**Caged soccer drone, 125 mm: product brief**

**Who it is for**
- Clubs, schools and players aged 14 and up who play drone soccer in ordinary rooms. They need a small radio-controlled quadcopter in a spherical cage that can hit walls, floors and other players and fly on.
- We sell it under our own brand, with spares, and have it made under contract: 30,000 a year.

**Size and flight**
- Nominal ball 125 mm. Nothing may reach outside a 145 mm circle seen from above.
- At most 55 g, ready to fly.
- Ratings: 3.7 V; 11 W and 6 minutes in hover.
- Full thrust at least 1.3 times the weight on a half-charged battery.

**Play**
- Stands level on a flat floor for take-off.
- Survives a 1 m fall onto a hard floor, in any attitude, and 3 m/s knocks from the side.
- Players can tell front from rear at 10 m in a dim hall.
- The front takes a round 25 mm team sticker.
- All rotors stop within 0.5 s when one jams.
- Dry indoor use only.

**Must work with**
- Our 2.4 GHz hand radio, at 30 m.
- Our charger: single lithium cell, two-pole BT2.0 connector rated 9 A. The battery is charged outside the drone.

**Care**
- The battery is changed by hand, with the cage closed.
- Users replace propellers and motors with one small screwdriver and no soldering.

**The maker**
- A moulder of small plastic goods with a hand-assembly line.
- Its moulds open in a straight line, with one side slide at most.
- Soldering is done at the circuit-board bench, not on the final line.

## Design

**1. What the brief asks in numbers**

- Nominal mass is 40 g. My count with all leads and board parts reaches 46 g, so I use 46 g for loads.
- Hover needs 46 / 4 = 11.5 gf a rotor, or 11.5 / 0.9 = 12.8 gf before arms and cage take their tenth.
- A 1 m fall brings 0.046 × 9.81 × 1 = 0.45 J at 4.4 m/s. I estimate a peak of 26 N, or 6.5 N at each of four supports. Even at constant force that takes 0.45 J / 26 N = 17 mm of give, which the cage isn't shown to have. A stiffer landing gives more, and a tilted one loads some supports more than others, so this is to be worked out and tested.
- Six minutes at 11 W takes 1.1 Wh.

**2. The aircraft is fixed in the ball**

A cage that turns freely round the aircraft would soften knocks. Its inner ring and clearances take about 5 mm of radius, which cuts the propellers from 41 to 37 mm. Disc area falls by a fifth, hover power rises to about 12.2 W, and six minutes become 5.5. So the whole ball tilts with the aircraft.

Four rotors stand 49 mm apart in a square, just above the ball's equator. That leaves 8 mm between discs and about 5 mm from a blade tip to the nearest strut.

**3. A lattice that leaves a straight mould**

The cage parts at the equator, 46.2 mm above the floor. A one-piece ball would trap its core.

- Each half carries five stars of oval struts, mostly 1.3 to 1.6 mm wide, which meet in rings. The struts' width lies level, so the mould parts along their flanks.
- The upper half closes in a crown ring. The lower ends in a flat standing ring of 37.5 mm mean radius, open in the middle.
- Polypropylene (PP) bends far before it breaks.
- Eight lugs carry the seam screws. They reach 65 mm from the axis, using the room outside the ball.

**4. Brackets that give before the frame does**

Forks moulded onto the frame would widen its mould from about 65 to 119 mm, and one broken fork would scrap the whole frame. Four separate PP brackets run from the pods to the seam, each to two screws 30° apart.

With both ends held, each end takes 6.5 N × 16.6 mm / 2 = 54 N mm. At the sole's counterbored screw hole, 2.26 mm³ makes that 24 MPa, against about 30 for PP. At the rim two tongues share it, 27 N mm each. At 1.0 mm thick they would have 0.56 mm³ and reach 48 MPa, so they are 1.4 mm thick: 1.10 mm³ and 25 MPa. The lower lugs are 0.4 mm deeper than the rim to seat them. In a harder fall tongues and sole yield at about the same load. A tilted fall that puts the 26 N on two brackets doubles the stress to about 50 MPa, and both yield. They must be thickened; a drop test must then show whether they hold.

**5. Rotors and motors**

| Per rotor | Needed | Available |
|---|---|---|
| Torque in hover | about 0.5 mN m | 0.7 rated |
| Torque at full throttle, 36,000 rpm | 0.72 mN m (estimate) | 1.1 at the current limit |

- The motor is a 7 × 16 mm coreless one with bearings inside, driving the propeller directly. An 8.5 × 20 motor has 1.84 times the volume, adds 9.4 g to the set, and at 55.4 g breaks the limit.
- Full throttle at 3.7 V gives an estimated 18.6 gf a rotor, 74 gf in all. Less a tenth for air striking arms and cage, that is 1.45 times 46 g.
- The motor slides into its pod from below, stops under a lip and snaps behind three claws. Their sloped ledges let a thumb push it out again.

**6. Battery and current**

- A 300 mAh cell holds 0.3 × 3.7 = 1.11 Wh: just six minutes at 11 W.
- Each motor is held to 2.2 A. Four make 8.8 A, and light and controller add 0.06 A: under the cell protection's 12 A and the cell's 13.5 A. The connector's 9 A leaves 1.6% for the limiter's error; if that is larger, the limit must come down.
- The controller cuts all motors when one stays at the limit for 0.2 s.
- The cell lies in a bay under the body, behind a spring latch. A finger through the standing ring presses the tab; the cell slides forward and leaves through a gap about 40 mm wide, low at the front. A foam pad takes up its length tolerance.

**7. Front and rear**

- A 33.8 × 31 mm panel marks the front and takes the sticker. The two cage halves trap it, so it needs no screws.
- A 50 mm light strip lies in a groove of the rear seam and shines through three windows.

**8. Leads without threading**

- Motor leads lie in open channels under the arms and enter the body through notches, which the dome closes.
- They end in keyed 3 A plugs with plus on the same pole at all four sockets, so no socket reverses a motor.
- The aerial is 31 mm of wire, a quarter wave at 2.4 GHz.

**9. Making**

- **Cage halves:** PP, moulded along the pole, with five pin gates each so that the thin struts fill evenly.
- **Panel and brackets:** PP, moulded without slides. The brackets come in two hands, because the screws lie unevenly about the diagonal.
- **Frame:** PP, because its latch and claws must flex. One slide forms the battery bay's mouth; slots let the mould reach the claws.
- **Dome:** ABS, polished; pins form the screw wells.
- **Propellers:** PP, two hands, gated on the hub so that both blades fill alike.
- **Board:** four-layer FR4, 0.8 mm, populated and soldered at its own bench.
- **Pad:** foam, die cut.
- **Bought:** motors, cell, connectors, switch, light strip and eighteen equal 1.4 × 5 screws.

**10. Assembly**

1. Solder and test the board; stick the pad on the cell.
2. Screw the brackets to the frame and press in the motors, like hands on a diagonal.
3. Slide in the cell, screw down the board, lay the leads and plug them in.
4. Lower the aircraft into the lower cage; lay and plug in the light.
5. Screw on the dome, pair and arm with a bench radio, and run the motors bare from a bench supply to check places and directions.
6. Press on the propellers, backing each motor from below.
7. Set the panel, close the upper cage and drive eight screws.
8. Join the battery connector, pair, arm and hover.

For service, eight screws open the ball for a propeller. Four more free the dome, which lifts off past the blades once they are turned aside, to unplug a motor.

**11. Check against the brief**

| Target | Verdict |
|---|---|
| Within a 145 mm circle | Met: 130 mm over the lugs |
| 55 g | Met: 40 g nominal, 46 g at my highest count |
| 3.7 V | Met: one lithium cell |
| 11 W, 6 minutes | To be tested; no reserve for an ageing cell, which would take a larger cell and bay |
| Thrust 1.3 times weight | To be tested; 1.45 estimated |
| Stands level | Met: flat ring, 78 mm across |
| 1 m fall | Open: the brackets' tongues reach 25 MPa landing level but 50 on two brackets, against about 30 for PP; work out the peak force, thicken, then test |
| 3 m/s side knock | To be tested; the sole may pass 30 MPa: work out its sideways bending first, and widen it if so |
| Front and rear at 10 m | To be tested |
| 25 mm sticker | Met: panel 33.8 × 31 mm |
| Stop on jam, 0.5 s | Not shown: the cut at 0.2 s leaves 0.3 s to coast, without brakes; work out the run-down, and add braking if it takes longer |
| Radio at 30 m | To be tested |
| Charger | Met: single cell, two-pole BT2.0 rated 9 A |
| Battery by hand, cage closed | To be tested with users' hands; the openings are large enough for the cell |
| One screwdriver, no soldering | To be tested: all joints to undo are screws, plugs, presses or snaps, but a motor must push out by thumb |
| One slide at most | Met: only the frame has one |

Two more points stay open. At the panel the seam is only pegged across 74 mm between screws. I estimate that a 4 m/s hit there opens it by about 2 mm, so the panel's flanges widen toward their ends to keep their hold. If a knock test still frees it, the seam needs screws nearer the panel. And the lattice lets air through, but also a finger: it guards the rotors from walls, not hands from rotors. So the controller keeps the rotors still after switching on until the player arms them from the radio, and a warning on the box and in the manual must tell players to disarm them before they reach for the ball. Whether that is enough is still to be asked of the buyer; if not, the lattice needs smaller openings.

design.py (build123d, millimetres) builds the pieces and their assembly, and ends with product, the parts list, where each made piece names the folder of its shop programs. Its other words: bodies: what moves as one, the first standing still; joins: how the copies of a body hold; joints: a tree, each at 0 in the pose drawn; holds_by: the pair that keeps a setting, or hand, or load; stops: copies that meet at the end of a range; cables: drawn only; order: each copy with the way it comes from, and how far; show: about six seconds of the product at work; yearly: how many are made in a year; spec: the ratings, loads, sizes and flows of such a product; drives: what moves each axis; balances: it walks, flies, swims or balances. Part 1 of 2:

FILE: design.py
"""Caged soccer quadcopter, 125 mm: a brushed micro drone fixed inside a two-piece lattice ball."""
from functools import cache
from math import atan2, copysign, cos, degrees, hypot, radians, sin, tan

from build123d import *


# Heights count from the seam between the cage halves. A bearing is an angle from the front (-y) toward +x.
SEAM = 46.2  # above the floor
DRAFT = 0.6
SLOPE = tan(radians(DRAFT))
SHUT_OFF = 3  # draft where the mould's steel slides on steel
WALL = 0.9  # frame and panel, PP

# Cage: a star round the pole and five stars round each half, whose tips meet in rings
BALL_R = 62.5
RIM_T, RIM_H = 1.4, 2.2
DISC_R = 6.4  # half discs where the stars' tips reach the rim
STARS = [36 + 72 * k for k in range(5)]  # bearings
BOW_CENTRE, BOW_R = Vector(0, 0, -6), 68  # struts bow away from this point, with this radius
KNEE_BLEND = 1.8
# Nodes of one star: radius, height, bearing from the star's middle
CROWN, CROWN_KNEE, HIGH_RING = (0, 57.4, 0), (18.8, 54.4, 36), (33.8, 47.3, 0)
UPPER_NODES = [(50, 35.5, 12), (54.1, 28.2, 36), (58.7, 21, 14)]  # high knee, low ring, low knee
LOWER_NODES = [(49, 34, 12), (53.7, 27, 36), (58.3, 20.1, 14)]
ARCH_KNEE, ARCH_END, FOOT = (59.7, 12.2, 0), (60.85, 4.4, 12.7), (61.2, 4, 14)
RING_A, RING_B = 5.7, 6.7  # half axes of a ring's centre line: level, and down the slope
RING_SECTION = (1.35, 2.1)  # wide, deep
# Strut sections, wide and high: at the start, before and after the knee, at the end
SPOKE = [(1.45, 1.55)] * 2
CROWN_STRUT = [(1.5, 1.6)] * 4
HIGH_STRUT = [(1.5, 1.7), (1.55, 2.0), (1.55, 2.1), (1.6, 2.5)]
LOW_STRUT = [(1.5, 1.7), (1.5, 1.6), (1.5, 1.6), (1.6, 1.1)]
ARCH_STRUT = [(1.3, 1.5)] * 4
STAY = [(1.5, 0.9), (1.5, 1.3)]
STAND_R, STAND_W, STAND_T = 37.5, 3.4, 1.8  # standing ring
STAND_NODE = (STAND_R + 1.3, SEAM - 1.0, 3.5)
STAND_STRUT = [(1.5, 1.5), *HIGH_STRUT[1:]]

# Seam
SCREW_CIRCLE = 62.8
SCREW_BEARINGS = (36, 66)  # in each quarter
SEAM_SCREWS = [turn + side * b for turn in (0, 180) for side in (1, -1) for b in SCREW_BEARINGS]
LUG_D, LUG_BLEND, HEAD_SINK = 4.4, 1.8, 1.4
SEAT_FLOOR = 1.2  # what a lower lug keeps under a bracket's eye
NUT_D, NUT_H = 3, 4.4  # a boss under each lower lug gives the screw two diameters of thread
PEG_LUGS = [(side * x, y) for side in (1, -1) for x, y in ((20.3, -59.9), (63.1, 0), (26.4, 56.9))]
PEG_LUG_D, PEG_LUG_H, PEG_D, PEG_H = 2.9, 1.5, 1.2, 1.3
PLAY, CATCH_PLAY = 0.1, 0.15  # on each side of a moulded fit; behind a catch

# Thread-forming screw 1.4 x 5
SCREW_D, SCREW_L, HEAD_D, HEAD_H = 1.4, 5, 2.7, 1.15
PILOT_D, CLEAR_D, HEAD_ROOM = 1.1, 1.6, 2.9

# Front panel and its frame
PANEL_A, PANEL_B = 16.9, 15.5  # half axes
PANEL_FRONT, PANEL_RISE = 61.3, 0.7  # from the ball's axis to its rim; its crown
BEZEL_W, BEZEL_T, BEZEL_BACK = 2.5, 1.5, 58.95
FLANGE_W, FLANGE_L, FLANGE_FACE = 1.2, 30, 58.65  # behind the frame
FLANGE_SIDE_W = 2.4  # the flanges widen toward the sides, where they keep their hold when a knock parts the seam
EAR_L, EAR_W, EAR_T = 1.7, 1.6, 0.7
BACKSTOP_X, BACKSTOP_H, BACKSTOP_BACK, BACKSTOP_FACE = (15.5, 18.4), 12, 56.5, 57.7  # two stops of the lower half take a knock on the panel

# Tail light: a strip in a groove of the rear rim, half in each cage half
LIGHT_L, LIGHT_W, LIGHT_T = 50, 3, 1.0
GROOVE_WALL, GROOVE_END = 0.8, 0.3  # on all sides of the strip; play at each end, in degrees
GROOVE_R = BALL_R - RIM_T + GROOVE_WALL
LIGHT_R = GROOVE_R + PLAY + LIGHT_T  # its lit face
LIGHT_ARC = degrees(LIGHT_L / (LIGHT_R - LIGHT_T / 2))
PANES, PANE_ARC, PANE_H = (166.5, 180, 193.5), 10.5, 1.4  # it shines aft through three windows
GRIPS, GRIP_ARC, LIGHT_PINCH = (160, 173, 187, 200), 1.5, 0.1  # four ribs in the lower groove squeeze its silicone
LEAD_BEARING, LEAD_PINCH = 202.3, 0.1  # the seam grips its lead; so does the dome

# Motors: coreless, 7 x 16
MOTOR_PITCH = 49
ARM_R = MOTOR_PITCH / 2 * 2 ** 0.5
ARMS = (-45, 45, 135, 225)  # angles from +x: front right, rear right, rear left, front left
SPIN = (-1, 1, -1, 1)  # 1: anticlockwise from above
MOTOR_D, MOTOR_L, SHAFT_D, SHAFT_L, NOSE_D = 7, 16, 0.8, 7, 2.5
MOTOR_Z = -1.1  # front face of the can

# Propellers
PROP_D, PROP_PITCH, PROP_Z = 41, 21, 4.1
BLADE_CAMBER, ROOT_ANGLE, TRAILING_EDGE = 0.05, 30, 0.26
AEROFOIL = [(0.03, 0.5), (0.12, 0.86), (0.3, 1), (0.6, 0.98), (0.82, 0.86)]  # share of the chord from the leading edge, and of the thickness there
BLADE_T = 0.75  # tapers to the trailing edge and the tip; just over the least moulded wall of PP
BLADE = [(0.8, 3.7, 0.95), (3.5, 5.2, 0.85),  # radius, chord, thickness
         *((r, chord, BLADE_T) for r, chord in ((6, 6.2), (9, 6.8), (12, 7.0), (15, 6.8), (17.3, 6.1), (19, 5.0))), (20, 3.5, 0.6), (PROP_D / 2, 1.8, 0.4)]
HUB_D, HUB_TOP, HUB_FOOT, NECK_D, NECK_FOOT = 4.2, 3.2, -1.7, 3.5, -3.7
HUB_BORE, HUB_CUP, PIP_D = SHAFT_D + 0.06, (1.9, 0.5), 0.8  # the gate's pip stands in a cup
BORE_END = MOTOR_Z + SHAFT_L - PROP_Z  # the blind bore seats on the shaft's end, which keeps the neck off the motor
HUB_FLATS = SHAFT_D - 0.1  # four crush flats in the bore grip the shaft
PROP_ANGLES = (-17, 50, 105, 92)

# Frame
BODY_R, ROOM_R = 16.4, 14.8  # the body is a ball about the arms' underside; the round room in it
BOX_W, BOX_L, BOX_CORNER = 21.8, 40.4, 1.6
TUB_TOP, BOX_TOP, ARM_FOOT, TUB_FOOT = -3.2, -5.8, -8.2, -13.2
FLOOR_TOP = TUB_FOOT + 1.05
STEP_Y = 14.5  # the dome comes down to BOX_TOP beyond this, and to ARM_FOOT between the arms on either side
ARM_W, ARM_EDGE, ARM_MARK = 5, 1, (19, 1.5, 0.1)  # an ejector's mark on each arm: radius, across, deep
CHANNEL_W, CHANNEL_R = 3.2, 17.1  # cable channel under each arm, open all along
COMB_R, COMB_T, COMB_GAP = 26.5, 0.8, 1.4  # two ribs in it hold the pair
LANE, LANE_W, LANE_H = 3.7, 2.4, 0.8  # the pair is laid into a notch this far beside the arm, which the dome closes
POD_D, POD_EDGE, POD_BORE, POD_MOUTH = 9.4, 0.65, MOTOR_D - 0.08, 4.2  # the bore grips the can under the lip, and opens toward the claws
POD_TOP, CLAW_TOP = MOTOR_Z + WALL, MOTOR_Z - MOTOR_L
POD_FOOT = CLAW_TOP - 1.4
CLAW_W, CLAW_R, CLAW_GRIP = 2.1, 3.1, 1.1
CLAW_RAMP = 0.6  # the claws' ledges slope, so that a thumb pushes a worn motor out
GRIP_R = MOTOR_D / 2 - 0.1  # a pad above each claw springs against the can and keeps it from turning
SLOT_R, SLOT_W = (2.85, 3.85), 2.6
GAP_W, GAP_H = 4.4, 4.5
SLEEVE_TOP, SLEEVE_FOOT, SLEEVE_W, SLEEVE_END = -1.4, -6.9, 4.5, 43.6
SLEEVE_HOLE, SLEEVE_FLOOR = (39.4, SLEEVE_END - WALL, SLEEVE_W - 2 * WALL), -3.5  # from, to, wide
SLEEVE_SCREW = 41.6  # holds the bracket from below
DOME_SCREWS = [(x, y) for x in (8.4, -8.4) for y in (17.7, -17.7)]
BOSS_D = 3.2
DOME_BOSS_R = 1.8  # the dome's bosses run squarely into both walls and fill the box's corners
SWITCH_SLOT = (13, -9.3)  # length, floor; the battery's lead leaves through it too
LIGHT_LANE = -4.6  # the light's pair is laid into a notch of the rear wall

# Dome
FLANGE_TOP, DOME_WALL = -1.2, 1.05
WELL_D, WELL_FLOOR = HEAD_ROOM + 2 * DOME_WALL, BOX_TOP + DOME_WALL
RELIEF_AT, RELIEF_T, RELIEF_PINCH = (-5, -17.5), 1.1, 0.25  # a rib pinches the power pair on the board's tongue

# Brackets
FORK_W, FORK_T, EYE_T = 3.5, 1.8, 1.4
FORK_ROOT = 45.8  # radius at which the tines meet, on the arm's line
FORK_BENDS = (54.5, 51)  # radii at which the two tines turn toward their screws
RISER_FOOT, RISER_TOP, RISER_T = 57.4, 60.6, 1.8
SOLE_T, SOLE_END, SOLE_SINK = 2.5, 46.8, 0.5  # the fork's sole lies under the sleeve and is as wide; its screw's head is sunk
HEEL_H, HEEL_L = 1.0, 2.4  # a heel against the sleeve's end squares it

# Flight board and what stands on it
BOARD_R, BOARD_T, BOARD_Z = 14.2, 0.8, -10
BOARD_TOP = BOARD_Z + BOARD_T
TONGUE_W, TONGUE_END = 12, -19
TAIL_W, TAIL_END = 4, 17.6
BOARD_SCREWS, BOARD_BOSS_H = [(12, 0), (-12, 0)], SCREW_L - BOARD_T + 0.5
BOARD_RESTS = [(0, 16.8), (3.5, -17), (-3.5, -17)]
SOCKET, SOCKET_R = (4.5, 4.2, 1.4), 10.2  # Molex Pico-EZmate 78171, 1.2 pitch: the plug is pressed in from above, and its wires leave level
SOCKET_WALL, MATED_H, POLE_PITCH, PLUG_GRIP = 0.35, 1.55, 1.2, 0.05
SOCKETS = [Rot(0, 0, a) * Pos(SOCKET_R, -hand * LANE) for a, hand in zip(ARMS, SPIN)]
LIGHT_SOCKET, LIGHT_SOCKET_AT, SOCKET_TAIL = (3.2, 4.25, 4.2), Pos(0, 11.3) * Rot(0, 0, 90), 2.3  # Molex PicoBlade 53047, 1.25 pitch
PIN_PITCH, PIN_OFFSET, PIN_HOLE, PLUG_TOP = 1.25, 0.45, 0.5, 5.6
SWITCH_AT, SWITCH, SWITCH_TRAVEL, KNOB = (1.0, -17.2), (9, 3.6, 3.5), 2, (1.5, 2, 1.5)  # C&K JS102011SAQN
SWITCH_PEGS, SWITCH_HOLE = [(3.4, 0), (-3.4, 0)], 0.9
POWER_PADS, POWER_HOLE = [(5.5, -8.5), (5, -11.5)], 1.1  # plus, minus
AERIAL_PAD = (-5, 8.9)
CURRENT_LIMIT = 2.2  # amperes a motor
WIRE_D, POWER_D, WIRE_BEND = 0.7, 1.4, 2.2  # 28 and 22 AWG

# Battery and its bay. Pouch cell 801830: with its protection board it is 32 long, within 0.5.
CELL, CELL_EDGE = (18, 32, 8), 1.2
PAD, PAD_CORNER, PAD_GAP = (14, 5.5, 3), 1, 2  # foam on the cell's rear end, squeezed by a third, takes up the scatter of its length
BAY_W, BAY_H, BAY_WALL = CELL[0] + 0.8, CELL[2] + 0.4, 1.0
BAY_MOUTH, BAY_END, BAY_FLARE = -14, 22.6, 0.4  # the cell slides in from the front, its lead last
CELL_FOOT, CELL_REAR = TUB_FOOT - BAY_H, BAY_END - PAD_GAP
CELL_FRONT = CELL_REAR - CELL[1]
LEDGE_END, LEDGE_W, LEDGE_T = -7, 3.9, 1.3  # two ledges in the mouth and a strap carry it
STRAP, RAIL_H, STOP_H = (8, 14), 4, 7.4  # from, to; the rails are this high between them, and the rear wall this
LATCH_W, LATCH_T, LATCH_TIP = (10, 7), 2.2, -21.5  # a spring tongue on the strap: wide at its root and at its hook; a finger presses its tip down
HOOK_H, HOOK_LAND, HOOK_RAMP, GUSSET = 3, 0.6, 6, 0.9
BAY_FOOT = CELL_FOOT - LATCH_T

# BT2.0 connector
POWER_PLUG, POWER_SOCKET, POWER_LAP, POWER_WALL = (6.4, 3.4, 7), (6.4, 3.4, 7), 2.8, 0.5  # the housings' outlines
POWER_AT = Plane((11, -28, -25.5), x_dir=(-0.35, -0.94, 0), z_dir=(-0.94, 0.35, 0.5))


def node(place, star=0, side=1):
    """A node of the star at that bearing, on one side of it."""
    r, z, bearing = place
    return Vector(r * sin(radians(star + side * bearing)), -r * cos(radians(star + side * bearing)), z)


def facing(bearing):
    """Turns +x to that bearing."""
    return Rot(0, 0, bearing - 90)


def moved(place, plane):
    return Plane(place * plane.location)


def ring_line(place, star=0, side=1):
    """The plane of a ring, and its half axes."""
    centre = node(place, star, side)
    if place == CROWN:
        return Plane(centre), RING_A, RING_A
    return Plane(centre, x_dir=Vector(0, 0, 1).cross(centre), z_dir=centre - BOW_CENTRE), RING_A, RING_B


def on_ring(ring, toward):
    """Where a strut that heads for a point leaves the ring's centre line."""
    plane, a, b = ring
    p = plane.to_local_coords(toward)
    return plane.from_local_coords(Vector(p.X, p.Y) / hypot(p.X / a, p.Y / b))


def bow(start, end, radius=BOW_R):
    middle, along = (start + end) / 2, (end - start).normalized()
    out = middle - BOW_CENTRE
    out = (out - along * out.dot(along)).normalized()
    return Edge.make_three_point_arc(start, middle + out * (end - start).length ** 2 / (8 * radius), end)


def kinked(start, knee, end, radius=BOW_R):
    """Two bows and the blend between them."""
    first, last = bow(start, knee, radius), bow(knee, end, radius)
    first, last = first.trim(0, 1 - KNEE_BLEND / first.length), last.trim(KNEE_BLEND / last.length, 1)
    handle = 0.62 * KNEE_BLEND
    return [first, Edge.make_bezier(first @ 1, first @ 1 + first % 1 * handle, last @ 0 - last % 0 * handle, last @ 0), last]


def lattice(upper):
    """The rings and struts of one half: each strut as its path and its sections."""
    crown, rings, struts = ring_line(CROWN), [], []
    high_knee, low_ring, low_knee = UPPER_NODES if upper else LOWER_NODES
    for star in STARS:
        high = ring_line(HIGH_RING, star)
        rings.append(ring_line(low_ring, star))
        struts.append((kinked(node(ARCH_END, star, -1), node(ARCH_KNEE, star), node(ARCH_END, star), 6 * BOW_R), ARCH_STRUT))
        for side in (1, -1):
            low, knee = ring_line(low_ring, star, side), node(high_knee, star, side)
            start = on_ring(high, knee) if upper else node(STAND_NODE, star, side)
            struts.append((kinked(start, knee, on_ring(low, knee)), HIGH_STRUT if upper else STAND_STRUT))
            knee = node(low_knee, star, side)
            struts.append((kinked(on_ring(low, knee), knee, node(FOOT, star, side)), LOW_STRUT))
        if upper:
            knee = node(CROWN_KNEE, star)
            rings.append(high)
            struts.append(([bow(on_ring(crown, node(HIGH_RING, star)), on_ring(high, node(CROWN)))], SPOKE))
            struts.append((kinked(on_ring(high, knee), knee, on_ring(ring_line(HIGH_RING, star + 72), knee)), CROWN_STRUT))
    bezel_top = Vector(0, -BEZEL_BACK + 0.05, PANEL_B + BEZEL_W / 2)
    struts.append(([bow(on_ring(ring_line(low_ring, STARS[0], -1), bezel_top) + Vector(0, -0.7, 0.4), bezel_top)], STAY))
    return rings + [crown] * upper, struts


def strut(path, sections):
    """An oval bar along the path; its width lies level, so that the mould parts along its flanks."""
    skin, ovals = [], []
    for edge, (w0, h0), (w1, h1) in zip(path, sections, sections[1:]):
        for t in (0, 0.25, 0.5, 0.75, 1):
            across = Plane(edge @ t, x_dir=Vector(0, 0, 1).cross(edge % t).cross(edge % t), z_dir=edge % t)
            ovals.append(Wire([Edge.make_ellipse((h0 + (h1 - h0) * t) / 2, (w0 + (w1 - w0) * t) / 2, across)]))
        skin += Solid.make_loft(ovals[-5:]).faces().filter_by(GeomType.BSPLINE)
    return Solid(Shell([Face(ovals[0]), *skin, Face(ovals[-1])]))


@cache
def ring(a, b):
    with BuildPart() as part:
        with BuildLine() as line:
            for start in (0, 90, 180, 270):
                EllipticalCenterArc((0, 0), a, b, start_angle=start, arc_size=90)
        with BuildSketch(Plane((a, 0, 0), x_dir=(0, 0, -1), z_dir=(0, 1, 0))):
            Ellipse(RING_SECTION[1] / 2, RING_SECTION[0] / 2)
        sweep(path=line.wire())
    return part.part


DISCS = [star + side * FOOT[2] for star in STARS for side in (1, -1)]
BEZEL_PLANE = Plane.XZ.offset(BEZEL_BACK).rotated((-DRAFT, 0, 0))
ON_Z, UNDER_Z = (Align.CENTER, Align.CENTER, Align.MIN), (Align.CENTER, Align.CENTER, Align.MAX)


def seam_places(bearings, z=0):
    return [facing(b) * Pos(SCREW_CIRCLE, 0, z) for b in bearings]


def arc_block(r0, r1, z0, z1, bearing, arc):
    """A piece of a ring of rectangular section, from that bearing on."""
    with BuildPart() as block:
        with BuildSketch(moved(facing(bearing), Plane.XZ)):
            Polygon((r0, z0), (r1, z0), (r1, z1), (r0, z1), align=None)
        revolve(axis=Axis.Z, revolution_arc=arc)
    return block.part


def backstops(face):
    """A block behind each side of the panel's frame, from that distance before the ball's axis back."""
    block = Pos(0, -(face + BACKSTOP_BACK) / 2) * drafted(*BACKSTOP_X, face - BACKSTOP_BACK, BACKSTOP_H, 0)
    with BuildPart() as stops:
        add(block)
        mirror(about=Plane.YZ)
        with BuildSketch(BEZEL_PLANE):
            Ellipse(PANEL_A + BEZEL_W, PANEL_B + BEZEL_W)
        extrude(amount=5, both=True, mode=Mode.INTERSECT)
    return stops.part


@cache
def lug(height):
    """A screw's lug on the rim at +x, blended into it on both sides."""
    with BuildPart() as part:
        with BuildSketch() as plan:
            Circle(BALL_R - PLAY, align=Align.CENTER)
            Circle(BALL_R - RIM_T + PLAY, mode=Mode.SUBTRACT)
            Rectangle(2 * SCREW_CIRCLE, 2.5 * LUG_D, align=(Align.MIN, Align.CENTER), mode=Mode.INTERSECT)
            with Locations((SCREW_CIRCLE, 0)):
                Circle(LUG_D / 2)
            fillet([v for v in plan.vertices() if 1 < abs(v.Y) < LUG_D and v.X > BALL_R - RIM_T / 2], LUG_BLEND)
        extrude(amount=height)
    return part.part


def about(bearing, arc):
    return bearing - arc / 2, arc


def light_room(upper):
    """What the tail light, its windows and its lead take out of one half's seam face."""
    outside, depth = LIGHT_R + GROOVE_WALL + 0.5, LIGHT_W / 2 + PLAY
    with BuildPart() as room:
        add(arc_block(GROOVE_R, LIGHT_R, 0, depth, *about(180, LIGHT_ARC + 2 * GROOVE_END)))
        add([arc_block(LIGHT_R - PLAY, outside, 0, PANE_H / 2, *about(b, PANE_ARC)) for b in PANES])
        with Locations(facing(LEAD_BEARING if upper else -LEAD_BEARING) * Pos(GROOVE_R, 0)):
            Box(2 * GROOVE_WALL + 0.4, 2 * WIRE_D + PLAY, (WIRE_D - LEAD_PINCH) / 2, align=ON_Z)
        for bearing in () if upper else GRIPS:
            with BuildSketch(moved(facing(bearing - GRIP_ARC / 2), Plane.XZ)):
                crest = GROOVE_R + PLAY + LIGHT_PINCH
                Polygon((GROOVE_R, 0), (crest, 0.5), (crest, depth), (GROOVE_R, depth), align=None)
            revolve(axis=Axis.Z, revolution_arc=GRIP_ARC, mode=Mode.SUBTRACT)
    return room.part


def cage_half(upper):
    """What the two halves share. The seam lies on z = 0 and the half above it."""
    (rings, struts), screw_lug, groove = lattice(upper), lug(RIM_H if upper else EYE_T + SEAT_FLOOR), light_room(upper)
    with BuildPart() as rim:
        Cylinder(BALL_R + 1, RIM_H, align=ON_Z, rotation=(0, 0, -90))
        with BuildSketch(*[moved(facing(b), Plane.YZ.offset(BALL_R - 5)) for b in DISCS]):
            Circle(DISC_R)
        extrude(amount=6)
        Sphere(BALL_R, rotation=(0, 0, -90), mode=Mode.INTERSECT)
        with BuildSketch(BEZEL_PLANE) as bezel:
            Ellipse(PANEL_A + BEZEL_W, PANEL_B + BEZEL_W)
        extrude(amount=-2)  # gussets between the panel's frame and the rim
        Cone(BALL_R - RIM_T, BALL_R - RIM_T - 4 * PANEL_B * SLOPE, 2 * PANEL_B, align=ON_Z, rotation=(0, 0, -90), mode=Mode.SUBTRACT)
        extrude(bezel.sketch, amount=BEZEL_T)
        split(bisect_by=Plane.XY)
        if not upper:
            add(backstops(BEZEL_BACK + 0.3))  # their roots, which the opening trims
        with BuildSketch(Plane.XZ.offset(BEZEL_BACK - 3)):
            Ellipse(PANEL_A + PLAY, PANEL_B + PLAY)
        extrude(amount=10, mode=Mode.SUBTRACT)
        if not upper:
            add(backstops(BACKSTOP_FACE))
        add([facing(b) * screw_lug for b in SEAM_SCREWS])
        with Locations(PEG_LUGS):
            Cylinder(PEG_LUG_D / 2, PEG_LUG_H, align=ON_Z)
        add(arc_block(GROOVE_R - GROOVE_WALL / 2, LIGHT_R + GROOVE_WALL, 0, LIGHT_W / 2 + PLAY + GROOVE_WALL, *about(180, LIGHT_ARC + 2.4)))
        add(groove, mode=Mode.SUBTRACT)
    with BuildPart() as half:
        add([rim.part, *(plane * ring(a, b) for plane, a, b in rings), *(strut(*s) for s in struts)], clean=False)
    return half.part


@cache
def make_upper_cage():
    half = cage_half(upper=True)
    with BuildPart() as cage:
        add(half)
        with Locations(seam_places(SEAM_SCREWS, RIM_H)):
            CounterBoreHole(CLEAR_D / 2, HEAD_ROOM / 2, HEAD_SINK, RIM_H)
        with Locations([(x, y, -PEG_H) for x, y in PEG_LUGS]):
            Cone(PEG_D / 2 - 0.15, PEG_D / 2, PEG_H, align=ON_Z)
    return cage.part


@cache
def eye_seats():
    """Room for the brackets' eyes and tongues in the lower half's seam face."""
    with BuildPart() as seats:
        with BuildSketch():
            with Locations(seam_places(SEAM_SCREWS)):
                Rectangle(1.5 * LUG_D, LUG_D + 2 * PLAY)
        extrude(amount=EYE_T)
    return seats.part


@cache
def make_lower_cage():
    """Drawn seam down, as it is moulded."""
    half, seats = cage_half(upper=False), eye_seats()
    with BuildPart() as cage:
        add(half)
        with BuildSketch(Plane.XZ):
            with Locations((STAND_R, SEAM - STAND_T / 2)):
                RectangleRounded(STAND_W, STAND_T, 0.4)
        revolve(axis=Axis.Z)
        add(seats, mode=Mode.SUBTRACT)
        with Locations(seam_places(SEAM_SCREWS, RIM_H)):
            Cone(NUT_D / 2 + 0.2, NUT_D / 2, NUT_H - RIM_H, align=ON_Z)
        with Locations(seam_places(SEAM_SCREWS, NUT_H)):
            Hole(PILOT_D / 2, NUT_H)
        with Locations([(x, y, PEG_LUG_H) for x, y in PEG_LUGS]):
            Hole(PEG_D / 2 + PLAY / 2, PEG_LUG_H)
    return cage.part


PANEL_DEPTH = PANEL_FRONT - FLANGE_FACE
EAR_BACK = BEZEL_BACK + BEZEL_T + CATCH_PLAY - FLANGE_FACE


def panel_cap(inset):
    """The panel's crowned cap, less that much of its wall."""
    radius = PANEL_A ** 2 / (2 * PANEL_RISE)
    with BuildPart() as cap:
        for z in (-WALL, PANEL_DEPTH + 3):
            with BuildSketch(Plane.XY.offset(z)):
                Ellipse(PANEL_A - inset - z * SLOPE, PANEL_B - inset - z * SLOPE)
        loft()
        with Locations((0, 0, PANEL_DEPTH + PANEL_RISE - radius)):
            Sphere(radius - inset, rotation=(90, 0, 0), align=Align.CENTER, mode=Mode.INTERSECT)
    return cap.part


def make_front_panel():
    """Its face looks along +z; the flanges bear on z = 0."""
    cap, room = panel_cap(0), panel_cap(WALL)
    with BuildPart() as panel:
        add(cap)
        fillet(panel.faces().sort_by(Axis.Z)[-1].edges(), 0.3)
        with BuildSketch():
            Ellipse(PANEL_A + FLANGE_SIDE_W, PANEL_B + FLANGE_W)
            Rectangle(FLANGE_L, 3 * PANEL_B, mode=Mode.INTERSECT)
        extrude(amount=-WALL)
        with Locations((0, 0, EAR_BACK)):
            Box(2 * (PANEL_A + EAR_L), EAR_W, EAR_T, align=ON_Z)
        add(room, mode=Mode.SUBTRACT)
    return panel.part


def box_block(z0, z1, inset=0.0):
    """The box that runs through the body from front to rear, drafted from z0 toward z1."""
    with BuildPart() as block:
        with BuildSketch(Plane.XY.offset(z0)):
            RectangleRounded(BOX_W - 2 * inset, BOX_L - 2 * inset, BOX_CORNER - inset)
        extrude(amount=z1 - z0, taper=DRAFT)
    return block.part


def ball_block(z0, z1, inset=0.0):
    """The body's ball between two heights."""
    with BuildPart() as block:
        with Locations((0, 0, ARM_FOOT)):
            Sphere(BODY_R - inset, rotation=(0, 0, 90))
        with Locations((0, 0, z0)):
            Box(3 * BODY_R, 3 * BODY_R, z1 - z0, align=ON_Z, mode=Mode.INTERSECT)
    return block.part


def tub_room(floor=FLOOR_TOP):
    box = box_block(TUB_TOP, floor, WALL)
    with BuildPart() as room:
        with BuildSketch(Plane.XY.offset(TUB_TOP)):
            Circle(ROOM_R)
        extrude(amount=floor - TUB_TOP, taper=2 * DRAFT)
        add(box)
    return room.part


def drafted(u0, u1, width, z0, z1, taper=DRAFT):
    """A block from u0 to u1 along x, drafted from z0 toward z1."""
    with BuildPart() as block:
        with BuildSketch(Plane.XY.offset(z0)):
            with Locations(((u0 + u1) / 2, 0)):
                Rectangle(u1 - u0, width)
        extrude(amount=z1 - z0, taper=taper)
    return block.part


def claw_slots():
    """Three slots down a pod's bore, through which the mould forms the claws."""
    with BuildPart() as slot:
        with BuildSketch(Plane.XY.offset(POD_TOP)):
            Circle(SLOT_R[1])
            with Locations((SLOT_R[0], 0)):
                Rectangle(POD_D, SLOT_W, align=(Align.MIN, Align.CENTER), mode=Mode.INTERSECT)
        extrude(amount=CLAW_TOP - CLAW_RAMP - POD_TOP, taper=DRAFT)
        with BuildSketch(Plane.XZ):
            top, foot = CLAW_TOP + CLAW_GRIP, CLAW_TOP - CLAW_RAMP
            Polygon((CLAW_R, foot), (POD_D, foot), (POD_D, top), (GRIP_R, top), (GRIP_R, CLAW_TOP), align=None)
        extrude(amount=CLAW_W / 2, both=True, mode=Mode.SUBTRACT)
    return [Pos(ARM_R, 0) * Rot(0, 0, a) * slot.part for a in (0, 120, 240)]


def arm_channel():
    """Open downward from end to end, with a rib on each wall."""
    with BuildPart() as channel:
        with BuildSketch(Plane.XY.offset(ARM_FOOT)):
            with Locations((CHANNEL_R, 0)):
                Rectangle(ARM_R - POD_D / 2 - PLAY - CHANNEL_R, CHANNEL_W, align=(Align.MIN, Align.CENTER))
            with Locations([(COMB_R, side * (COMB_GAP + CHANNEL_W) / 2) for side in (1, -1)]):
                Rectangle(COMB_T, CHANNEL_W, mode=Mode.SUBTRACT)
        extrude(amount=TUB_TOP - WALL - ARM_FOOT, taper=DRAFT)
    return channel.part


def between_arms(play):
    """The room for the dome's skirt on either side, that far off the arms."""
    apex = (ARM_W / 2 + play - SLOPE * (TUB_TOP - ARM_FOOT)) * 2 ** 0.5
    with BuildPart() as wedges:
        with BuildSketch(Plane.XY.offset(TUB_TOP)):
            Polygon((apex, 0), (apex + BODY_R, -BODY_R), (apex + BODY_R, BODY_R), align=None)
        extrude(amount=ARM_FOOT - TUB_TOP, taper=DRAFT)
        mirror(about=Plane.YZ)
    return wedges.part


def lead_notches():
    """Open upward, so that no plug has to pass a hole: one beside each arm, one for the light and the switch's slot."""
    lane = drafted(ROOM_R - 2, BODY_R + 0.5, LANE_W, ARM_FOOT, ARM_FOOT - LANE_H, 0)
    light = drafted(-WIRE_D - PLAY, WIRE_D + PLAY, 3, BOX_TOP, BOX_TOP - WIRE_D + LEAD_PINCH, 0)
    length, floor = SWITCH_SLOT
    return [*(Rot(0, 0, a) * Pos(0, -hand * LANE) * lane for a, hand in zip(ARMS, SPIN)), Pos(LIGHT_LANE, BOX_L / 2) * light,
            Pos(0, -BOX_L / 2) * drafted(-length / 2, length / 2, 3, BOX_TOP + 1, floor)]


def mirrored(half):
    """A closed outline from the corners of its right half."""
    return [*half, *((-x, y) for x, y in reversed(half))]


def floor_window():
    """The opening in the floor through which the mould forms the tops of the strap and the latch. It also vents the board."""
    with BuildPart() as window:
        for z in (CELL_FOOT, FLOOR_TOP):
            wall, shut = SLOPE * (z - CELL_FOOT), 0.2 + tan(radians(SHUT_OFF)) * (z - CELL_FOOT)
            side = BAY_W / 2 + PLAY + wall
            with BuildSketch(Plane.XY.offset(z)):
                Polygon(*mirrored([(LATCH_W[1] / 2 + shut, CELL_FRONT - wall), (LATCH_W[0] / 2 + shut, STRAP[0] - shut), (side, STRAP[0] - shut), (side, STRAP[1] + shut)]), align=None)
        loft(ruled=True)
    return window.part


def bay_mouth(reach=BOX_L):
    """The way into the bay, as far as the ledges go: it flares toward the front."""
    with BuildPart() as mouth:
        for y, flare in ((LEDGE_END + 0.3, 0), (CELL_FRONT, 0), (BAY_MOUTH, BAY_FLARE), (-reach, BAY_FLARE)):
            spread = SLOPE * (LEDGE_END + 0.3 - y)
            side, top, foot = BAY_W / 2 + PLAY + spread + flare, TUB_FOOT + spread, CELL_FOOT - spread - flare
            with BuildSketch(Plane.XZ.offset(-y)):
                Polygon(*mirrored([(side, foot), (side, top)]), align=None)
        loft(ruled=True)
    return mouth.part


def bay():
    """Two rails and the rear wall, which hang under the floor; the ledges and the strap between them."""
    outside = BAY_W + 2 * BAY_WALL
    with BuildPart() as part:
        with BuildSketch(Plane.XY.offset(ARM_FOOT)) as plan:
            side = (outside + PLAY) / 2
            Polygon(*mirrored([(side + BAY_FLARE, BAY_MOUTH), (side, CELL_FRONT + 1), (side, BAY_END + BAY_WALL)]), align=None)
            fillet(plan.vertices().group_by(Axis.Y)[-1], BAY_WALL)
        extrude(amount=BAY_FOOT - ARM_FOOT, taper=DRAFT)
        add(Rot(0, 0, 90) * drafted(-BOX_L, BAY_END + PLAY / 2, BAY_W + 1.5 * PLAY, BAY_FOOT, ARM_FOOT), mode=Mode.SUBTRACT)
        with BuildSketch(Plane.YZ):
            rail, stop, ledge = TUB_FOOT - RAIL_H, TUB_FOOT - STOP_H, CELL_FOOT - LEDGE_T
            Polygon((-BOX_L, BAY_FOOT), (STRAP[0], BAY_FOOT), (STRAP[0], CELL_FOOT), (STRAP[0] - 2, rail), (LEDGE_END + 2, rail), (LEDGE_END, ledge), (-BOX_L, ledge), align=None)
            Polygon((STRAP[1], BAY_FOOT), (BOX_L, BAY_FOOT), (BOX_L, stop), (STRAP[1] + 1.5, stop), (STRAP[1], CELL_FOOT), align=None)
        extrude(amount=outside, both=True, mode=Mode.SUBTRACT)
        with Locations((0, STRAP[0], BAY_FOOT)):
            Box(BAY_W + BAY_WALL, STRAP[1] - STRAP[0], LATCH_T, align=(Align.CENTER, Align.MIN, Align.MIN))
        with Locations([(side * (BAY_W + BAY_WALL - LEDGE_W) / 2, LEDGE_END, CELL_FOOT) for side in (1, -1)]):
            Box(LEDGE_W, LEDGE_END - BAY_MOUTH - 0.2, LEDGE_T, align=(Align.CENTER, Align.MAX, Align.MAX))
    return part.part


def latch():
    """The spring tongue, with a square hook behind a long ramp; the hook is cored out from below."""
    land, crest = CELL_FRONT - HOOK_LAND, CELL_FOOT + HOOK_H
    with BuildPart() as part:
        with BuildSketch(Plane.YZ):
            Polygon((LATCH_TIP, BAY_FOOT), (STRAP[0], BAY_FOOT), (STRAP[0], CELL_FOOT), (CELL_FRONT, CELL_FOOT), (CELL_FRONT - SLOPE * HOOK_H, crest),
                    (land, crest - PLAY), (land - HOOK_RAMP, CELL_FOOT - PLAY), (LATCH_TIP, CELL_FOOT - 3 * PLAY), align=None)
        extrude(amount=LATCH_W[0], both=True)
        with BuildSketch(Plane.XY.offset(BAY_FOOT)) as plan:
            Polygon(*mirrored([(LATCH_W[1] / 2 - 0.6, LATCH_TIP), (LATCH_W[1] / 2, CELL_FRONT), (LATCH_W[0] / 2, STRAP[0])]), align=None)
            fillet(plan.vertices().group_by(Axis.Y)[0], 1.5)
        extrude(amount=LATCH_T + HOOK_H, mode=Mode.INTERSECT)
        with BuildSketch(Plane.YZ):
            Polygon((land - HOOK_RAMP, BAY_FOOT), (land - 1, BAY_FOOT), (land - 1.2, crest - LATCH_T - 0.6), align=None)
        extrude(amount=LATCH_W[1] / 4, both=True, mode=Mode.SUBTRACT)
        with BuildSketch(Plane.XZ.offset(-STRAP[0])):  # gussets lead the strap's twist into the rails
            Polygon((BAY_W / 2 - GUSSET, CELL_FOOT), (BAY_W / 2 + 0.3, CELL_FOOT), (BAY_W / 2 + 0.3, CELL_FOOT + GUSSET + 0.3), align=None)
            mirror(about=Plane.YZ)
        extrude(amount=STRAP[0] - STRAP[1])
    return part.part


def arm():
    """One arm along +x, with its motor pod and the sleeve for a bracket."""
    r, bore = POD_D / 2, POD_BORE / 2 + SLOPE * (MOTOR_Z - POD_FOOT)
    with BuildPart() as part:
        with BuildSketch(Plane((ARM_R, 0, 0), x_dir=(-1, 0, 0), z_dir=(0, 1, 0))):
            Polygon((0, POD_FOOT), (r - 1.6 * SLOPE * (ARM_FOOT - POD_FOOT), POD_FOOT), (r, ARM_FOOT), (r - SLOPE * (POD_TOP - ARM_FOOT), POD_TOP), (0, POD_TOP), align=None)
        revolve(axis=Axis((ARM_R, 0, 0), (0, 0, 1)))
        fillet(part.edges().group_by(Axis.Z)[-1], POD_EDGE)
        beam = drafted(ROOM_R - 1, ARM_R - 2, ARM_W, ARM_FOOT, TUB_TOP)
        add(beam.fillet(ARM_EDGE, beam.edges().filter_by(Axis.X).group_by(Axis.Z)[-1]))
        with Locations((ARM_MARK[0], 0, TUB_TOP)):
            Cylinder(ARM_MARK[1] / 2, ARM_MARK[2], align=UNDER_Z, mode=Mode.SUBTRACT)
        add(drafted(ARM_R + 2, SLEEVE_END, SLEEVE_W, SLEEVE_FOOT, SLEEVE_TOP))
        add(drafted(*SLEEVE_HOLE, SLEEVE_TOP, SLEEVE_FLOOR), mode=Mode.SUBTRACT)
        with Locations((SLEEVE_SCREW, 0, SLEEVE_FOOT)):
            Cone(PILOT_D / 2 - 0.02, PILOT_D / 2 + 0.02, SLEEVE_FLOOR - SLEEVE_FOOT, align=ON_Z, mode=Mode.SUBTRACT)
        with Locations((ARM_R, 0, POD_FOOT)):
            Cone(bore, POD_BORE / 2, MOTOR_Z - POD_FOOT, align=ON_Z, rotation=(0, 0, 60), mode=Mode.SUBTRACT)
        with Locations((ARM_R, 0, MOTOR_Z)):
            Cone(POD_MOUTH / 2, POD_MOUTH / 2 + 0.05, WALL, align=ON_Z, mode=Mode.SUBTRACT)
        for a in (0, 120, 240):
            place = Pos(ARM_R, 0) * Rot(0, 0, a)
            with BuildSketch(moved(place, Plane.XZ)):
                grip = CLAW_TOP + CLAW_GRIP
                Polygon((SLOT_R[1], POD_FOOT), (SLOT_R[1], grip), (CLAW_R, grip), (CLAW_R, CLAW_TOP - CLAW_RAMP - PLAY), (bore + 0.05, POD_FOOT), align=None)
            extrude(amount=CLAW_W / 2, both=True)
            add(place * drafted(-r - 1, -2, GAP_W, POD_FOOT, POD_FOOT + GAP_H, SHUT_OFF), mode=Mode.SUBTRACT)
        add(claw_slots(), mode=Mode.SUBTRACT)
    return part.part


@cache
def make_frame():
    one_arm, channel, skirts, rails, tongue = arm(), arm_channel(), between_arms(0), bay(), latch()
    with BuildPart() as frame:
        add([ball_block(TUB_FOOT, TUB_TOP), box_block(ARM_FOOT, TUB_TOP), box_block(ARM_FOOT, TUB_FOOT), rails])
        add(skirts, mode=Mode.SUBTRACT)
        with Locations([(0, side * (STEP_Y - CATCH_PLAY + 5), BOX_TOP) for side in (1, -1)]):
            Box(BOX_W + 1, 10, 5, align=ON_Z, mode=Mode.SUBTRACT)
        add([Rot(0, 0, a) * one_arm for a in ARMS])
        add(tub_room(), mode=Mode.SUBTRACT)
        add([Rot(0, 0, a) * channel for a in ARMS], mode=Mode.SUBTRACT)
        add([*lead_notches(), floor_window(), bay_mouth()], mode=Mode.SUBTRACT)
        add(tongue)
        with BuildSketch(Plane.XY.offset(FLOOR_TOP)):
            r = DOME_BOSS_R
            with Locations([(x + copysign(r, x), y + copysign(r, y)) for x, y in DOME_SCREWS]):
                RectangleRounded(4 * r, 4 * r, r)
            RectangleRounded(BOX_W - WALL, BOX_L - WALL, BOX_CORNER - WALL / 2, mode=Mode.INTERSECT)
        extrude(amount=BOX_TOP - FLOOR_TOP, taper=DRAFT)
        with Locations([(x, y, BOX_TOP) for x, y in DOME_SCREWS]):
            Cone(PILOT_D / 2 - 0.03, PILOT_D / 2 + 0.03, SCREW_L, align=UNDER_Z, mode=Mode.SUBTRACT)
        with Locations([(x, y, FLOOR_TOP) for x, y in BOARD_RESTS]):
            Cylinder(0.7, BOARD_Z - FLOOR_TOP, align=ON_Z)
        with Locations([(x, y, BOARD_Z) for x, y in BOARD_SCREWS]):
            Cylinder(BOSS_D / 2, BOARD_BOSS_H, align=UNDER_Z)
            with Locations((0, 0, TUB_FOOT - BOARD_Z)):
                Box(BOSS_D + 0.4, BOSS_D - 1, BOARD_BOSS_H + TUB_FOOT - BOARD_Z, align=UNDER_Z)  # ties the boss to the rail
            Cylinder(PILOT_D / 2, BOARD_BOSS_H, align=UNDER_Z, mode=Mode.SUBTRACT)
    return frame.part


def dome_block(inset):
    """The dome with its two flanges, solid, less that much of its wall."""
    with BuildPart() as block:
        add([ball_block(ARM_FOOT, BODY_R, inset), box_block(BOX_TOP, FLANGE_TOP - inset, inset)])
    return block.part


def screw_wells(diameter):
    with BuildPart() as wells:
        with BuildSketch(Plane.XY.offset(FLANGE_TOP)):
            with Locations(DOME_SCREWS):
                Circle(diameter / 2)
        extrude(amount=BOX_TOP - FLANGE_TOP, taper=DRAFT)
    return wells.part


def below_dome():
    """All that lies under the dome's stepped rim."""
    skirts = between_arms(PLAY)
    with BuildPart() as below:
        with BuildSketch(Plane.YZ):
            Polygon(*mirrored([(BOX_L, -BOX_L / 2), (BOX_L, BOX_TOP), (STEP_Y, BOX_TOP), (STEP_Y, TUB_TOP)]), align=None)
        extrude(amount=BOX_L, both=True)
        add(skirts, mode=Mode.SUBTRACT)
    return below.part


@cache
def make_dome():
    with BuildPart() as dome:
        add(dome_block(0))
        add(dome_block(DOME_WALL) - screw_wells(WELL_D), mode=Mode.SUBTRACT)
        add(below_dome(), mode=Mode.SUBTRACT)
        add(Pos(*RELIEF_AT) * drafted(-POWER_D, POWER_D - PLAY, RELIEF_T, FLANGE_TOP - DOME_WALL, BOARD_TOP + POWER_D - RELIEF_PINCH))
        with Locations([(x, y, FLANGE_TOP) for x, y in DOME_SCREWS]):
            Cone(HEAD_ROOM / 2 - 0.04, HEAD_ROOM / 2, FLANGE_TOP - WELL_FLOOR, align=UNDER_Z, mode=Mode.SUBTRACT)
            Hole(CLEAR_D / 2, FLANGE_TOP - BOX_TOP)
    return dome.part


FORK_FOOT, SOLE_FOOT = SLEEVE_FOOT - FORK_T, SLEEVE_FOOT - SOLE_T
TINE_UNDERSIDE = [(RISER_FOOT, FORK_FOOT), (RISER_TOP, -EYE_T), (SCREW_CIRCLE, -EYE_T)]  # radius, height


def upright_bar(outlines, width):
    """A bar of that width, drawn from the side (along x, and height) and drafted up from the fork's underside."""
    with BuildPart() as bar:
        with BuildSketch(Plane.XZ):
            for outline in outlines:
                Polygon(*outline, align=None)
        extrude(amount=width, both=True)
        add(drafted(0, 2 * BALL_R, width, FORK_FOOT, 0), mode=Mode.INTERSECT)
    return bar.part


@cache
def make_right_bracket():
    """Drawn where it lies at the front right: a fork from two seam screws to the sleeve of a pod."""
    diagonal, root = Rot(0, 0, ARMS[0]), node((FORK_ROOT, 0, ARMS[0] + 90))
    riser = upright_bar([[(RISER_FOOT - 1.6, FORK_FOOT), *TINE_UNDERSIDE, (SCREW_CIRCLE, 0), (RISER_TOP - RISER_T + 0.35, 0),
                          (RISER_FOOT - RISER_T + 0.6, SLEEVE_FOOT), (RISER_FOOT - 1.6, SLEEVE_FOOT)]], FORK_W)
    back = SLEEVE_END + PLAY / 2
    with BuildPart() as bracket:
        with BuildSketch(Plane.XY.offset(FORK_FOOT)) as plan:
            for bearing, bend in zip(SCREW_BEARINGS, FORK_BENDS):
                end = node((bend, 0, bearing))
                with Locations((root + end) / 2):
                    SlotCenterToCenter((end - root).length, FORK_W, rotation=degrees(atan2(end.Y - root.Y, end.X - root.X)))
                with Locations(facing(bearing) * Pos(bend, 0)):
                    Rectangle(RISER_FOOT - bend, FORK_W, align=(Align.MIN, Align.CENTER))
            with Locations(diagonal * Pos(FORK_ROOT, 0)):
                Rectangle(FORK_ROOT - ARM_R, SLEEVE_W, align=(Align.MAX, Align.CENTER))
            fillet([corner for corner in plan.vertices() if 0.53 < (Vector(corner.X, corner.Y) - root).length / FORK_W < 1], 1.5)
        extrude(amount=FORK_T)
        add([facing(b) * riser for b in SCREW_BEARINGS])
        with BuildSketch(moved(diagonal, Plane.XZ)):
            Polygon((ARM_R, SOLE_FOOT), (FORK_ROOT, SOLE_FOOT), (SOLE_END, FORK_FOOT), (ARM_R, FORK_FOOT), align=None)
            Polygon((back, SLEEVE_FOOT), (back + HEEL_L, SLEEVE_FOOT), (back + 0.9, SLEEVE_FOOT + HEEL_H), (back + 0.3, SLEEVE_FOOT + HEEL_H), (back, SLEEVE_FOOT + HEEL_H - 0.3), align=None)
        extrude(amount=SLEEVE_W / 2, both=True)
        with Locations(diagonal * Pos(ARM_R, 0, SOLE_FOOT)):
            Cylinder(POD_D / 2 + PLAY, SOLE_T, align=ON_Z, rotation=(0, 0, 180), mode=Mode.SUBTRACT)
        with Locations(diagonal * Pos(SLEEVE_SCREW, 0, SOLE_FOOT) * Rot(180, 0, 0)):
            CounterBoreHole(CLEAR_D / 2, HEAD_ROOM / 2, SOLE_SINK, SOLE_T)
        with Locations(seam_places(SCREW_BEARINGS, -EYE_T)):
            Cylinder(LUG_D / 2, EYE_T, align=ON_Z)
            Cylinder(CLEAR_D / 2, EYE_T, align=ON_Z, mode=Mode.SUBTRACT)
    return bracket.part


def make_left_bracket():
    right = make_right_bracket()
    with BuildPart() as bracket:
        add(mirror(right, Plane.YZ, mode=Mode.PRIVATE))
    return bracket.part


def blade_angle(radius):
    return min(degrees(atan2(PROP_PITCH, radians(360) * radius)), ROOT_ANGLE)


def blade_point(radius, chord, share, lift=0.0):
    """A point of the blade's section, that share of the chord behind the leading edge and that far above the camber line."""
    return Vector(chord * (0.5 - share), chord * BLADE_CAMBER * 4 * share * (1 - share) + lift).rotate(Axis.Z, blade_angle(radius))


@cache
def make_anticlockwise_propeller():
    with BuildPart() as blade:
        for radius, chord, thickness in BLADE:
            halves = [(share, max(part * thickness, TRAILING_EDGE) / 2) for share, part in AEROFOIL] + [(1, TRAILING_EDGE / 2)]
            back, face = ([blade_point(radius, chord, share, side * half) for share, half in halves] for side in (1, -1))
            with BuildSketch(Plane.YZ.offset(radius)):
                with BuildLine():
                    Spline(*reversed(back), blade_point(radius, chord, 0), *face)
                    Line(face[-1], back[-1])
                make_face()
        loft()
    with BuildPart() as propeller:
        with Locations((0, 0, HUB_FOOT)):
            Cylinder(HUB_D / 2, HUB_TOP - HUB_FOOT, align=ON_Z, rotation=(0, 0, 90))
        fillet(propeller.edges().group_by(Axis.Z)[-1], 1)
        with Locations((0, 0, NECK_FOOT)):
            Cylinder(NECK_D / 2, HUB_FOOT - NECK_FOOT, align=ON_Z)
        with PolarLocations(0, 2):
            add(blade.part)
        with Locations((0, 0, HUB_TOP)):
            Cone(HUB_CUP[0] / 2 - 0.1, HUB_CUP[0] / 2, HUB_CUP[1], align=UNDER_Z, mode=Mode.SUBTRACT)
            Cylinder(PIP_D / 2, HUB_CUP[1], align=UNDER_Z)
        with BuildSketch(Plane.XY.offset(NECK_FOOT)):
            Circle(HUB_BORE / 2)
            Rectangle(HUB_FLATS, HUB_FLATS, mode=Mode.INTERSECT)
        extrude(amount=BORE_END - NECK_FOOT, mode=Mode.SUBTRACT)
        with Locations((0, 0, NECK_FOOT)):
            Cone(HUB_BORE / 2 + 0.1, HUB_FLATS / 2 - 0.02, 0.3, align=ON_Z, mode=Mode.SUBTRACT)
    return propeller.part


def make_clockwise_propeller():
    other = make_anticlockwise_propeller()
    with BuildPart() as propeller:
        add(mirror(other, Plane.XZ, mode=Mode.PRIVATE))
    return propeller.part


SOCKET_PINS = [(PIN_OFFSET, side * PIN_PITCH / 2) for side in (1, -1)]


def board_outline():
    with BuildSketch() as outline:
        Circle(BOARD_R)
        Rectangle(TONGUE_W, -TONGUE_END, align=(Align.CENTER, Align.MAX))
        Rectangle(TAIL_W, TAIL_END, align=(Align.CENTER, Align.MIN))
        fillet([v for v in outline.vertices() if abs(v.Y) > 1], 1)
    return outline.sketch

def make_flight_board():
    outline = board_outline()
    with BuildPart() as board:
        with BuildSketch():
            add(outline)
            with Locations(BOARD_SCREWS):
                Circle(CLEAR_D / 2, mode=Mode.SUBTRACT)
            with Locations([LIGHT_SOCKET_AT * Pos(*pin) for pin in SOCKET_PINS] + [Pos(*AERIAL_PAD)]):
                Circle(PIN_HOLE / 2, mode=Mode.SUBTRACT)
            with Locations(POWER_PADS):
                Circle(POWER_HOLE / 2, mode=Mode.SUBTRACT)
            with Locations([Pos(*SWITCH_AT) * Pos(*peg) for peg in SWITCH_PEGS]):
                Circle(SWITCH_HOLE / 2, mode=Mode.SUBTRACT)
        extrude(amount=BOARD_T)
    return board.part


def make_battery_pad():
    with BuildPart() as pad:
        with BuildSketch():
            RectangleRounded(*PAD[:2], PAD_CORNER)
        extrude(amount=PAD[2])
    return pad.part


def make_motor_can():
    with BuildPart() as can:
        with Locations((0, 0, -MOTOR_L)):
            Cylinder(MOTOR_D / 2, MOTOR_L, align=ON_Z)
        fillet(can.edges().group_by(Axis.Z)[-1], 0.4)
        Cylinder(NOSE_D / 2, 0.5, align=ON_Z)
        with Locations((0, 0, -MOTOR_L)):
            Cylinder(MOTOR_D / 2 - 0.5, 0.4, align=ON_Z, mode=Mode.SUBTRACT)  # the brush cap lies inside the rolled rim
        with Locations((0, 0, 0.5)):
            Hole(SHAFT_D / 2 + 0.03, MOTOR_L - 1.5)
    return can.part


def make_motor_shaft():
    with BuildPart() as shaft:
        with Locations((0, 0, 3 - MOTOR_L)):
            Cylinder(SHAFT_D / 2, SHAFT_L + MOTOR_L - 3, align=ON_Z)
        chamfer(shaft.edges().group_by(Axis.Z)[-1], 0.1)
    return shaft.part


def make_screw():
    with BuildPart() as screw:
        Cylinder(HEAD_D / 2, HEAD_H, align=ON_Z)
        fillet(screw.edges().group_by(Axis.Z)[-1], 0.5)
        with BuildSketch(Plane.XZ):
            Polygon((0, 0), (0, -SCREW_L), (0.15, -SCREW_L), (SCREW_D / 2, 1.1 - SCREW_L), (SCREW_D / 2, 0), align=None)
        revolve(axis=Axis.Z)
        with BuildSketch(Plane.XZ, Plane.YZ):  # cross recess
            Polygon((-0.8, HEAD_H), (-0.25, 0.3), (0.25, 0.3), (0.8, HEAD_H), align=None)
        extrude(amount=0.18, both=True, mode=Mode.SUBTRACT)
    return screw.part


def make_plug(grip=PLUG_GRIP):
    """A motor's plug: flat, with a narrow end toward its wires, which keys it."""
    length, width = (size - 2 * SOCKET_WALL + grip for size in SOCKET[:2])
    with BuildPart() as plug:
        with BuildSketch(Plane.XY.offset(SOCKET_WALL)):
            Rectangle(length, width)
            Rectangle(SOCKET[0] / 2, 2 * POLE_PITCH, align=(Align.MIN, Align.CENTER))
        extrude(amount=MATED_H - SOCKET_WALL)
    return plug.part


def make_socket():
    plug = make_plug(grip=0)
    with BuildPart() as socket:
        Box(*SOCKET, align=ON_Z)
        add(plug, mode=Mode.SUBTRACT)
    return socket.part


def plug_nose(grip=0.0):
    """The part of the light's plug that enters its socket, with the key that polarises it."""
    with BuildPart() as nose:
        with Locations((0, 0, 1.4)):
            Box(LIGHT_SOCKET[0] - 0.9 + grip, LIGHT_SOCKET[1] - 0.9 + grip, LIGHT_SOCKET[2] - 1.4, align=ON_Z)
            Box(LIGHT_SOCKET[0] / 2, 1.2, LIGHT_SOCKET[2] - 1.4, align=(Align.MAX, Align.CENTER, Align.MIN))
    return nose.part


def make_light_socket():
    nose = plug_nose()
    with BuildPart() as socket:
        Box(*LIGHT_SOCKET, align=ON_Z)
        add(nose, mode=Mode.SUBTRACT)
        with Locations(SOCKET_PINS):
            Cylinder(0.2, SOCKET_TAIL, align=UNDER_Z)
    return socket.part


def make_light_plug():
    nose = plug_nose(PLUG_GRIP)
    with BuildPart() as plug:
        add(nose)
        with Locations((0, 0, LIGHT_SOCKET[2])):
            Box(*LIGHT_SOCKET[:2], PLUG_TOP - LIGHT_SOCKET[2], align=ON_Z)
    return plug.part


def make_switch_body():
    with BuildPart() as body:
        Box(*SWITCH, align=ON_Z)
        with Locations(SWITCH_PEGS):
            Cylinder(SWITCH_HOLE / 2 - 0.05, 0.7, align=UNDER_Z)
        with Locations((0, -SWITCH[1] / 2, SWITCH[2] / 2)):
            Box(KNOB[0] + SWITCH_TRAVEL, 2, KNOB[2] + PLAY, mode=Mode.SUBTRACT)
    return body.part


def make_switch_slider():
    with BuildPart() as slider:
        with Locations((SWITCH_TRAVEL / 2, 1 - SWITCH[1] / 2, SWITCH[2] / 2)):
            Box(KNOB[0], KNOB[1] + 1, KNOB[2], align=(Align.CENTER, Align.MAX, Align.CENTER))
        chamfer(slider.faces().sort_by(Axis.Y)[0].edges(), 0.2)
    return slider.part


def make_battery():
    """The pouch in its sleeve; the protection board lies in its front end."""
    with BuildPart() as cell:
        Box(*CELL, align=ON_Z)
        fillet(cell.edges().filter_by(Axis.Y), 1.8)
        fillet([edge for end in cell.faces().filter_by(Axis.Y) for edge in end.edges()], CELL_EDGE)
    return cell.part


def make_battery_plug(grip=PLUG_GRIP):
    """BT2.0 housing: two poles, keyed by the bevels on one side of its nose."""
    with BuildPart() as plug:
        with BuildSketch() as nose:
            Rectangle(*(size - 2 * POWER_WALL + grip for size in POWER_PLUG[:2]))
            chamfer(nose.vertices().group_by(Axis.Y)[-1], 0.7)
        extrude(amount=POWER_PLUG[2])
        Box(*POWER_PLUG[:2], POWER_PLUG[2] - POWER_LAP, align=ON_Z)
    return plug.part


def make_battery_socket():
    plug = make_battery_plug(grip=0)
    with BuildPart() as socket:
        with Locations((0, 0, POWER_PLUG[2] - POWER_LAP)):
            Box(*POWER_SOCKET, align=ON_Z)
        add(plug, mode=Mode.SUBTRACT)
    return socket.part


def make_tail_light():
    return arc_block(LIGHT_R - LIGHT_T, LIGHT_R, -LIGHT_W / 2, LIGHT_W / 2, *about(180, LIGHT_ARC))


BALL = Pos(0, 0, SEAM)
PODS = [BALL * Rot(0, 0, a) * Pos(ARM_R, 0) * Rot(0, 0, -a) for a in ARMS]

if __name__ == "__main__":
    screw, socket, plug, can, shaft = make_screw(), make_socket(), make_plug(), make_motor_can(), make_motor_shaft()
    right, left = make_right_bracket(), make_left_bracket()
    clockwise, anticlockwise = make_clockwise_propeller(), make_anticlockwise_propeller()
    on_board = BALL * Pos(0, 0, BOARD_TOP)
    assembly = Compound(children=[
        BALL * Rot(0, 180, 0) * make_lower_cage(),  # Lower cage-1
        BALL * make_upper_cage(),  # Upper cage-1
        BALL * Pos(0, -FLANGE_FACE) * Rot(90, 0, 0) * make_front_panel(),  # Front panel-1
        *[BALL * Rot(0, 0, a) * right for a in (0, 180)],  # Right bracket
        *[BALL * Rot(0, 0, a) * left for a in (0, 180)],  # Left bracket
        BALL * make_frame(),  # Frame-1
        BALL * make_dome(),  # Dome-1
        *[PODS[k] * Pos(0, 0, MOTOR_Z) * can for k in (0, 2)],  # Clockwise motor can
        *[PODS[k] * Pos(0, 0, MOTOR_Z) * shaft for k in (0, 2)],  # Clockwise motor shaft
        *[PODS[k] * Pos(0, 0, MOTOR_Z) * can for k in (1, 3)],  # Anticlockwise motor can
        *[PODS[k] * Pos(0, 0, MOTOR_Z) * shaft for k in (1, 3)],  # Anticlockwise motor shaft
        *[PODS[k] * Pos(0, 0, PROP_Z) * Rot(0, 0, PROP_ANGLES[k]) * clockwise for k in (0, 2)],  # Clockwise propeller
        *[PODS[k] * Pos(0, 0, PROP_Z) * Rot(0, 0, PROP_ANGLES[k]) * anticlockwise for k in (1, 3)],  # Anticlockwise propeller
        BALL * Pos(0, 0, BOARD_Z) * make_flight_board(),  # Flight board-1
        *[on_board * place * socket for place in SOCKETS],  # Socket
        *[on_board * place * plug for place in SOCKETS],  # Plug
        on_board * LIGHT_SOCKET_AT * make_light_socket(),  # Light socket-1
        on_board * LIGHT_SOCKET_AT * make_light_plug(),  # Light plug-1
        on_board * Pos(*SWITCH_AT) * make_switch_body(),  # Switch body-1
        on_board * Pos(*SWITCH_AT) * make_switch_slider(),  # Switch slider-1
        BALL * Pos(0, CELL_REAR - CELL[1] / 2, CELL_FOOT) * make_battery(),  # Battery-1
        BALL * Pos(0, BAY_END, CELL_FOOT + CELL[2] / 2) * Rot(90, 0, 0) * make_battery_pad(),  # Battery pad-1
        BALL * POWER_AT.location * make_battery_plug(),  # Battery plug-1
        BALL * POWER_AT.location * make_battery_socket(),  # Battery socket-1
        BALL * make_tail_light(),  # Tail light-1
        *[BALL * place * screw for place in seam_places(SEAM_SCREWS, RIM_H - HEAD_SINK)],  # Seam screw
        *[BALL * Rot(0, 0, a) * Pos(SLEEVE_SCREW, 0, SOLE_FOOT + SOLE_SINK) * Rot(180, 0, 0) * screw for a in ARMS],  # Bracket screw
        *[BALL * Pos(x, y, WELL_FLOOR) * screw for x, y in DOME_SCREWS],  # Dome screw
        *[on_board * Pos(x, y) * screw for x, y in BOARD_SCREWS],  # Board screw
    ])


def stop(place, point, way):
    """A point on a cable's way and its direction there, both given in that place's own frame."""
    at = (place * Pos(point)).position
    way = ((place * Pos(Vector(point) + Vector(way))).position - at).normalized()
    return ["aircraft", [round(v, 2) for v in at], [round(v, 3) for v in way]]


def cable(d, colour, *legs):
    return {"d": d, "finish": f"{colour} pvc", "through": [stop(place, point, way) for place, stops in legs for point, way in stops]}


UP, DOWN, IN = (0, 0, 1), (0, 0, -1), (-1, 0, 0)
PLUG_Z = BOARD_TOP + PLUG_TOP


def motor_lead(angle, hand, pole, colour):
    """From the brush cap, up the pod, along the arm's channel, under its wall, through the notch beside it and into the plug. pole: 1 or -1, across the arm."""
    v, lane, cap, riser = pole * WIRE_D / 2, -hand * LANE, MOTOR_Z - MOTOR_L + 0.4, ARM_R - POD_D / 2 - 0.6
    run, low, early = ARM_FOOT + 1.2, ARM_FOOT - LANE_H / 2, -hand * v / 2
    return cable(WIRE_D, colour, (BALL * Rot(0, 0, angle), [
        ((riser + 2 * WIRE_BEND, v, cap), DOWN), ((riser + 2 * WIRE_BEND, v, cap - 0.4), DOWN), ((riser + WIRE_BEND, v, cap - 0.4 - WIRE_BEND), IN), ((riser, v, cap - 0.4), UP),
        ((riser, v, run - WIRE_BEND), UP), ((riser - WIRE_BEND, v, run), IN), ((COMB_R - COMB_T / 2, v, run), IN), ((21.3 + early, v, low), IN),
        ((BODY_R - 1.2 + early, lane + v, low), IN), ((SOCKET_R + SOCKET[0] / 2, lane + pole * POLE_PITCH / 2, BOARD_TOP + MATED_H / 2), IN)]))
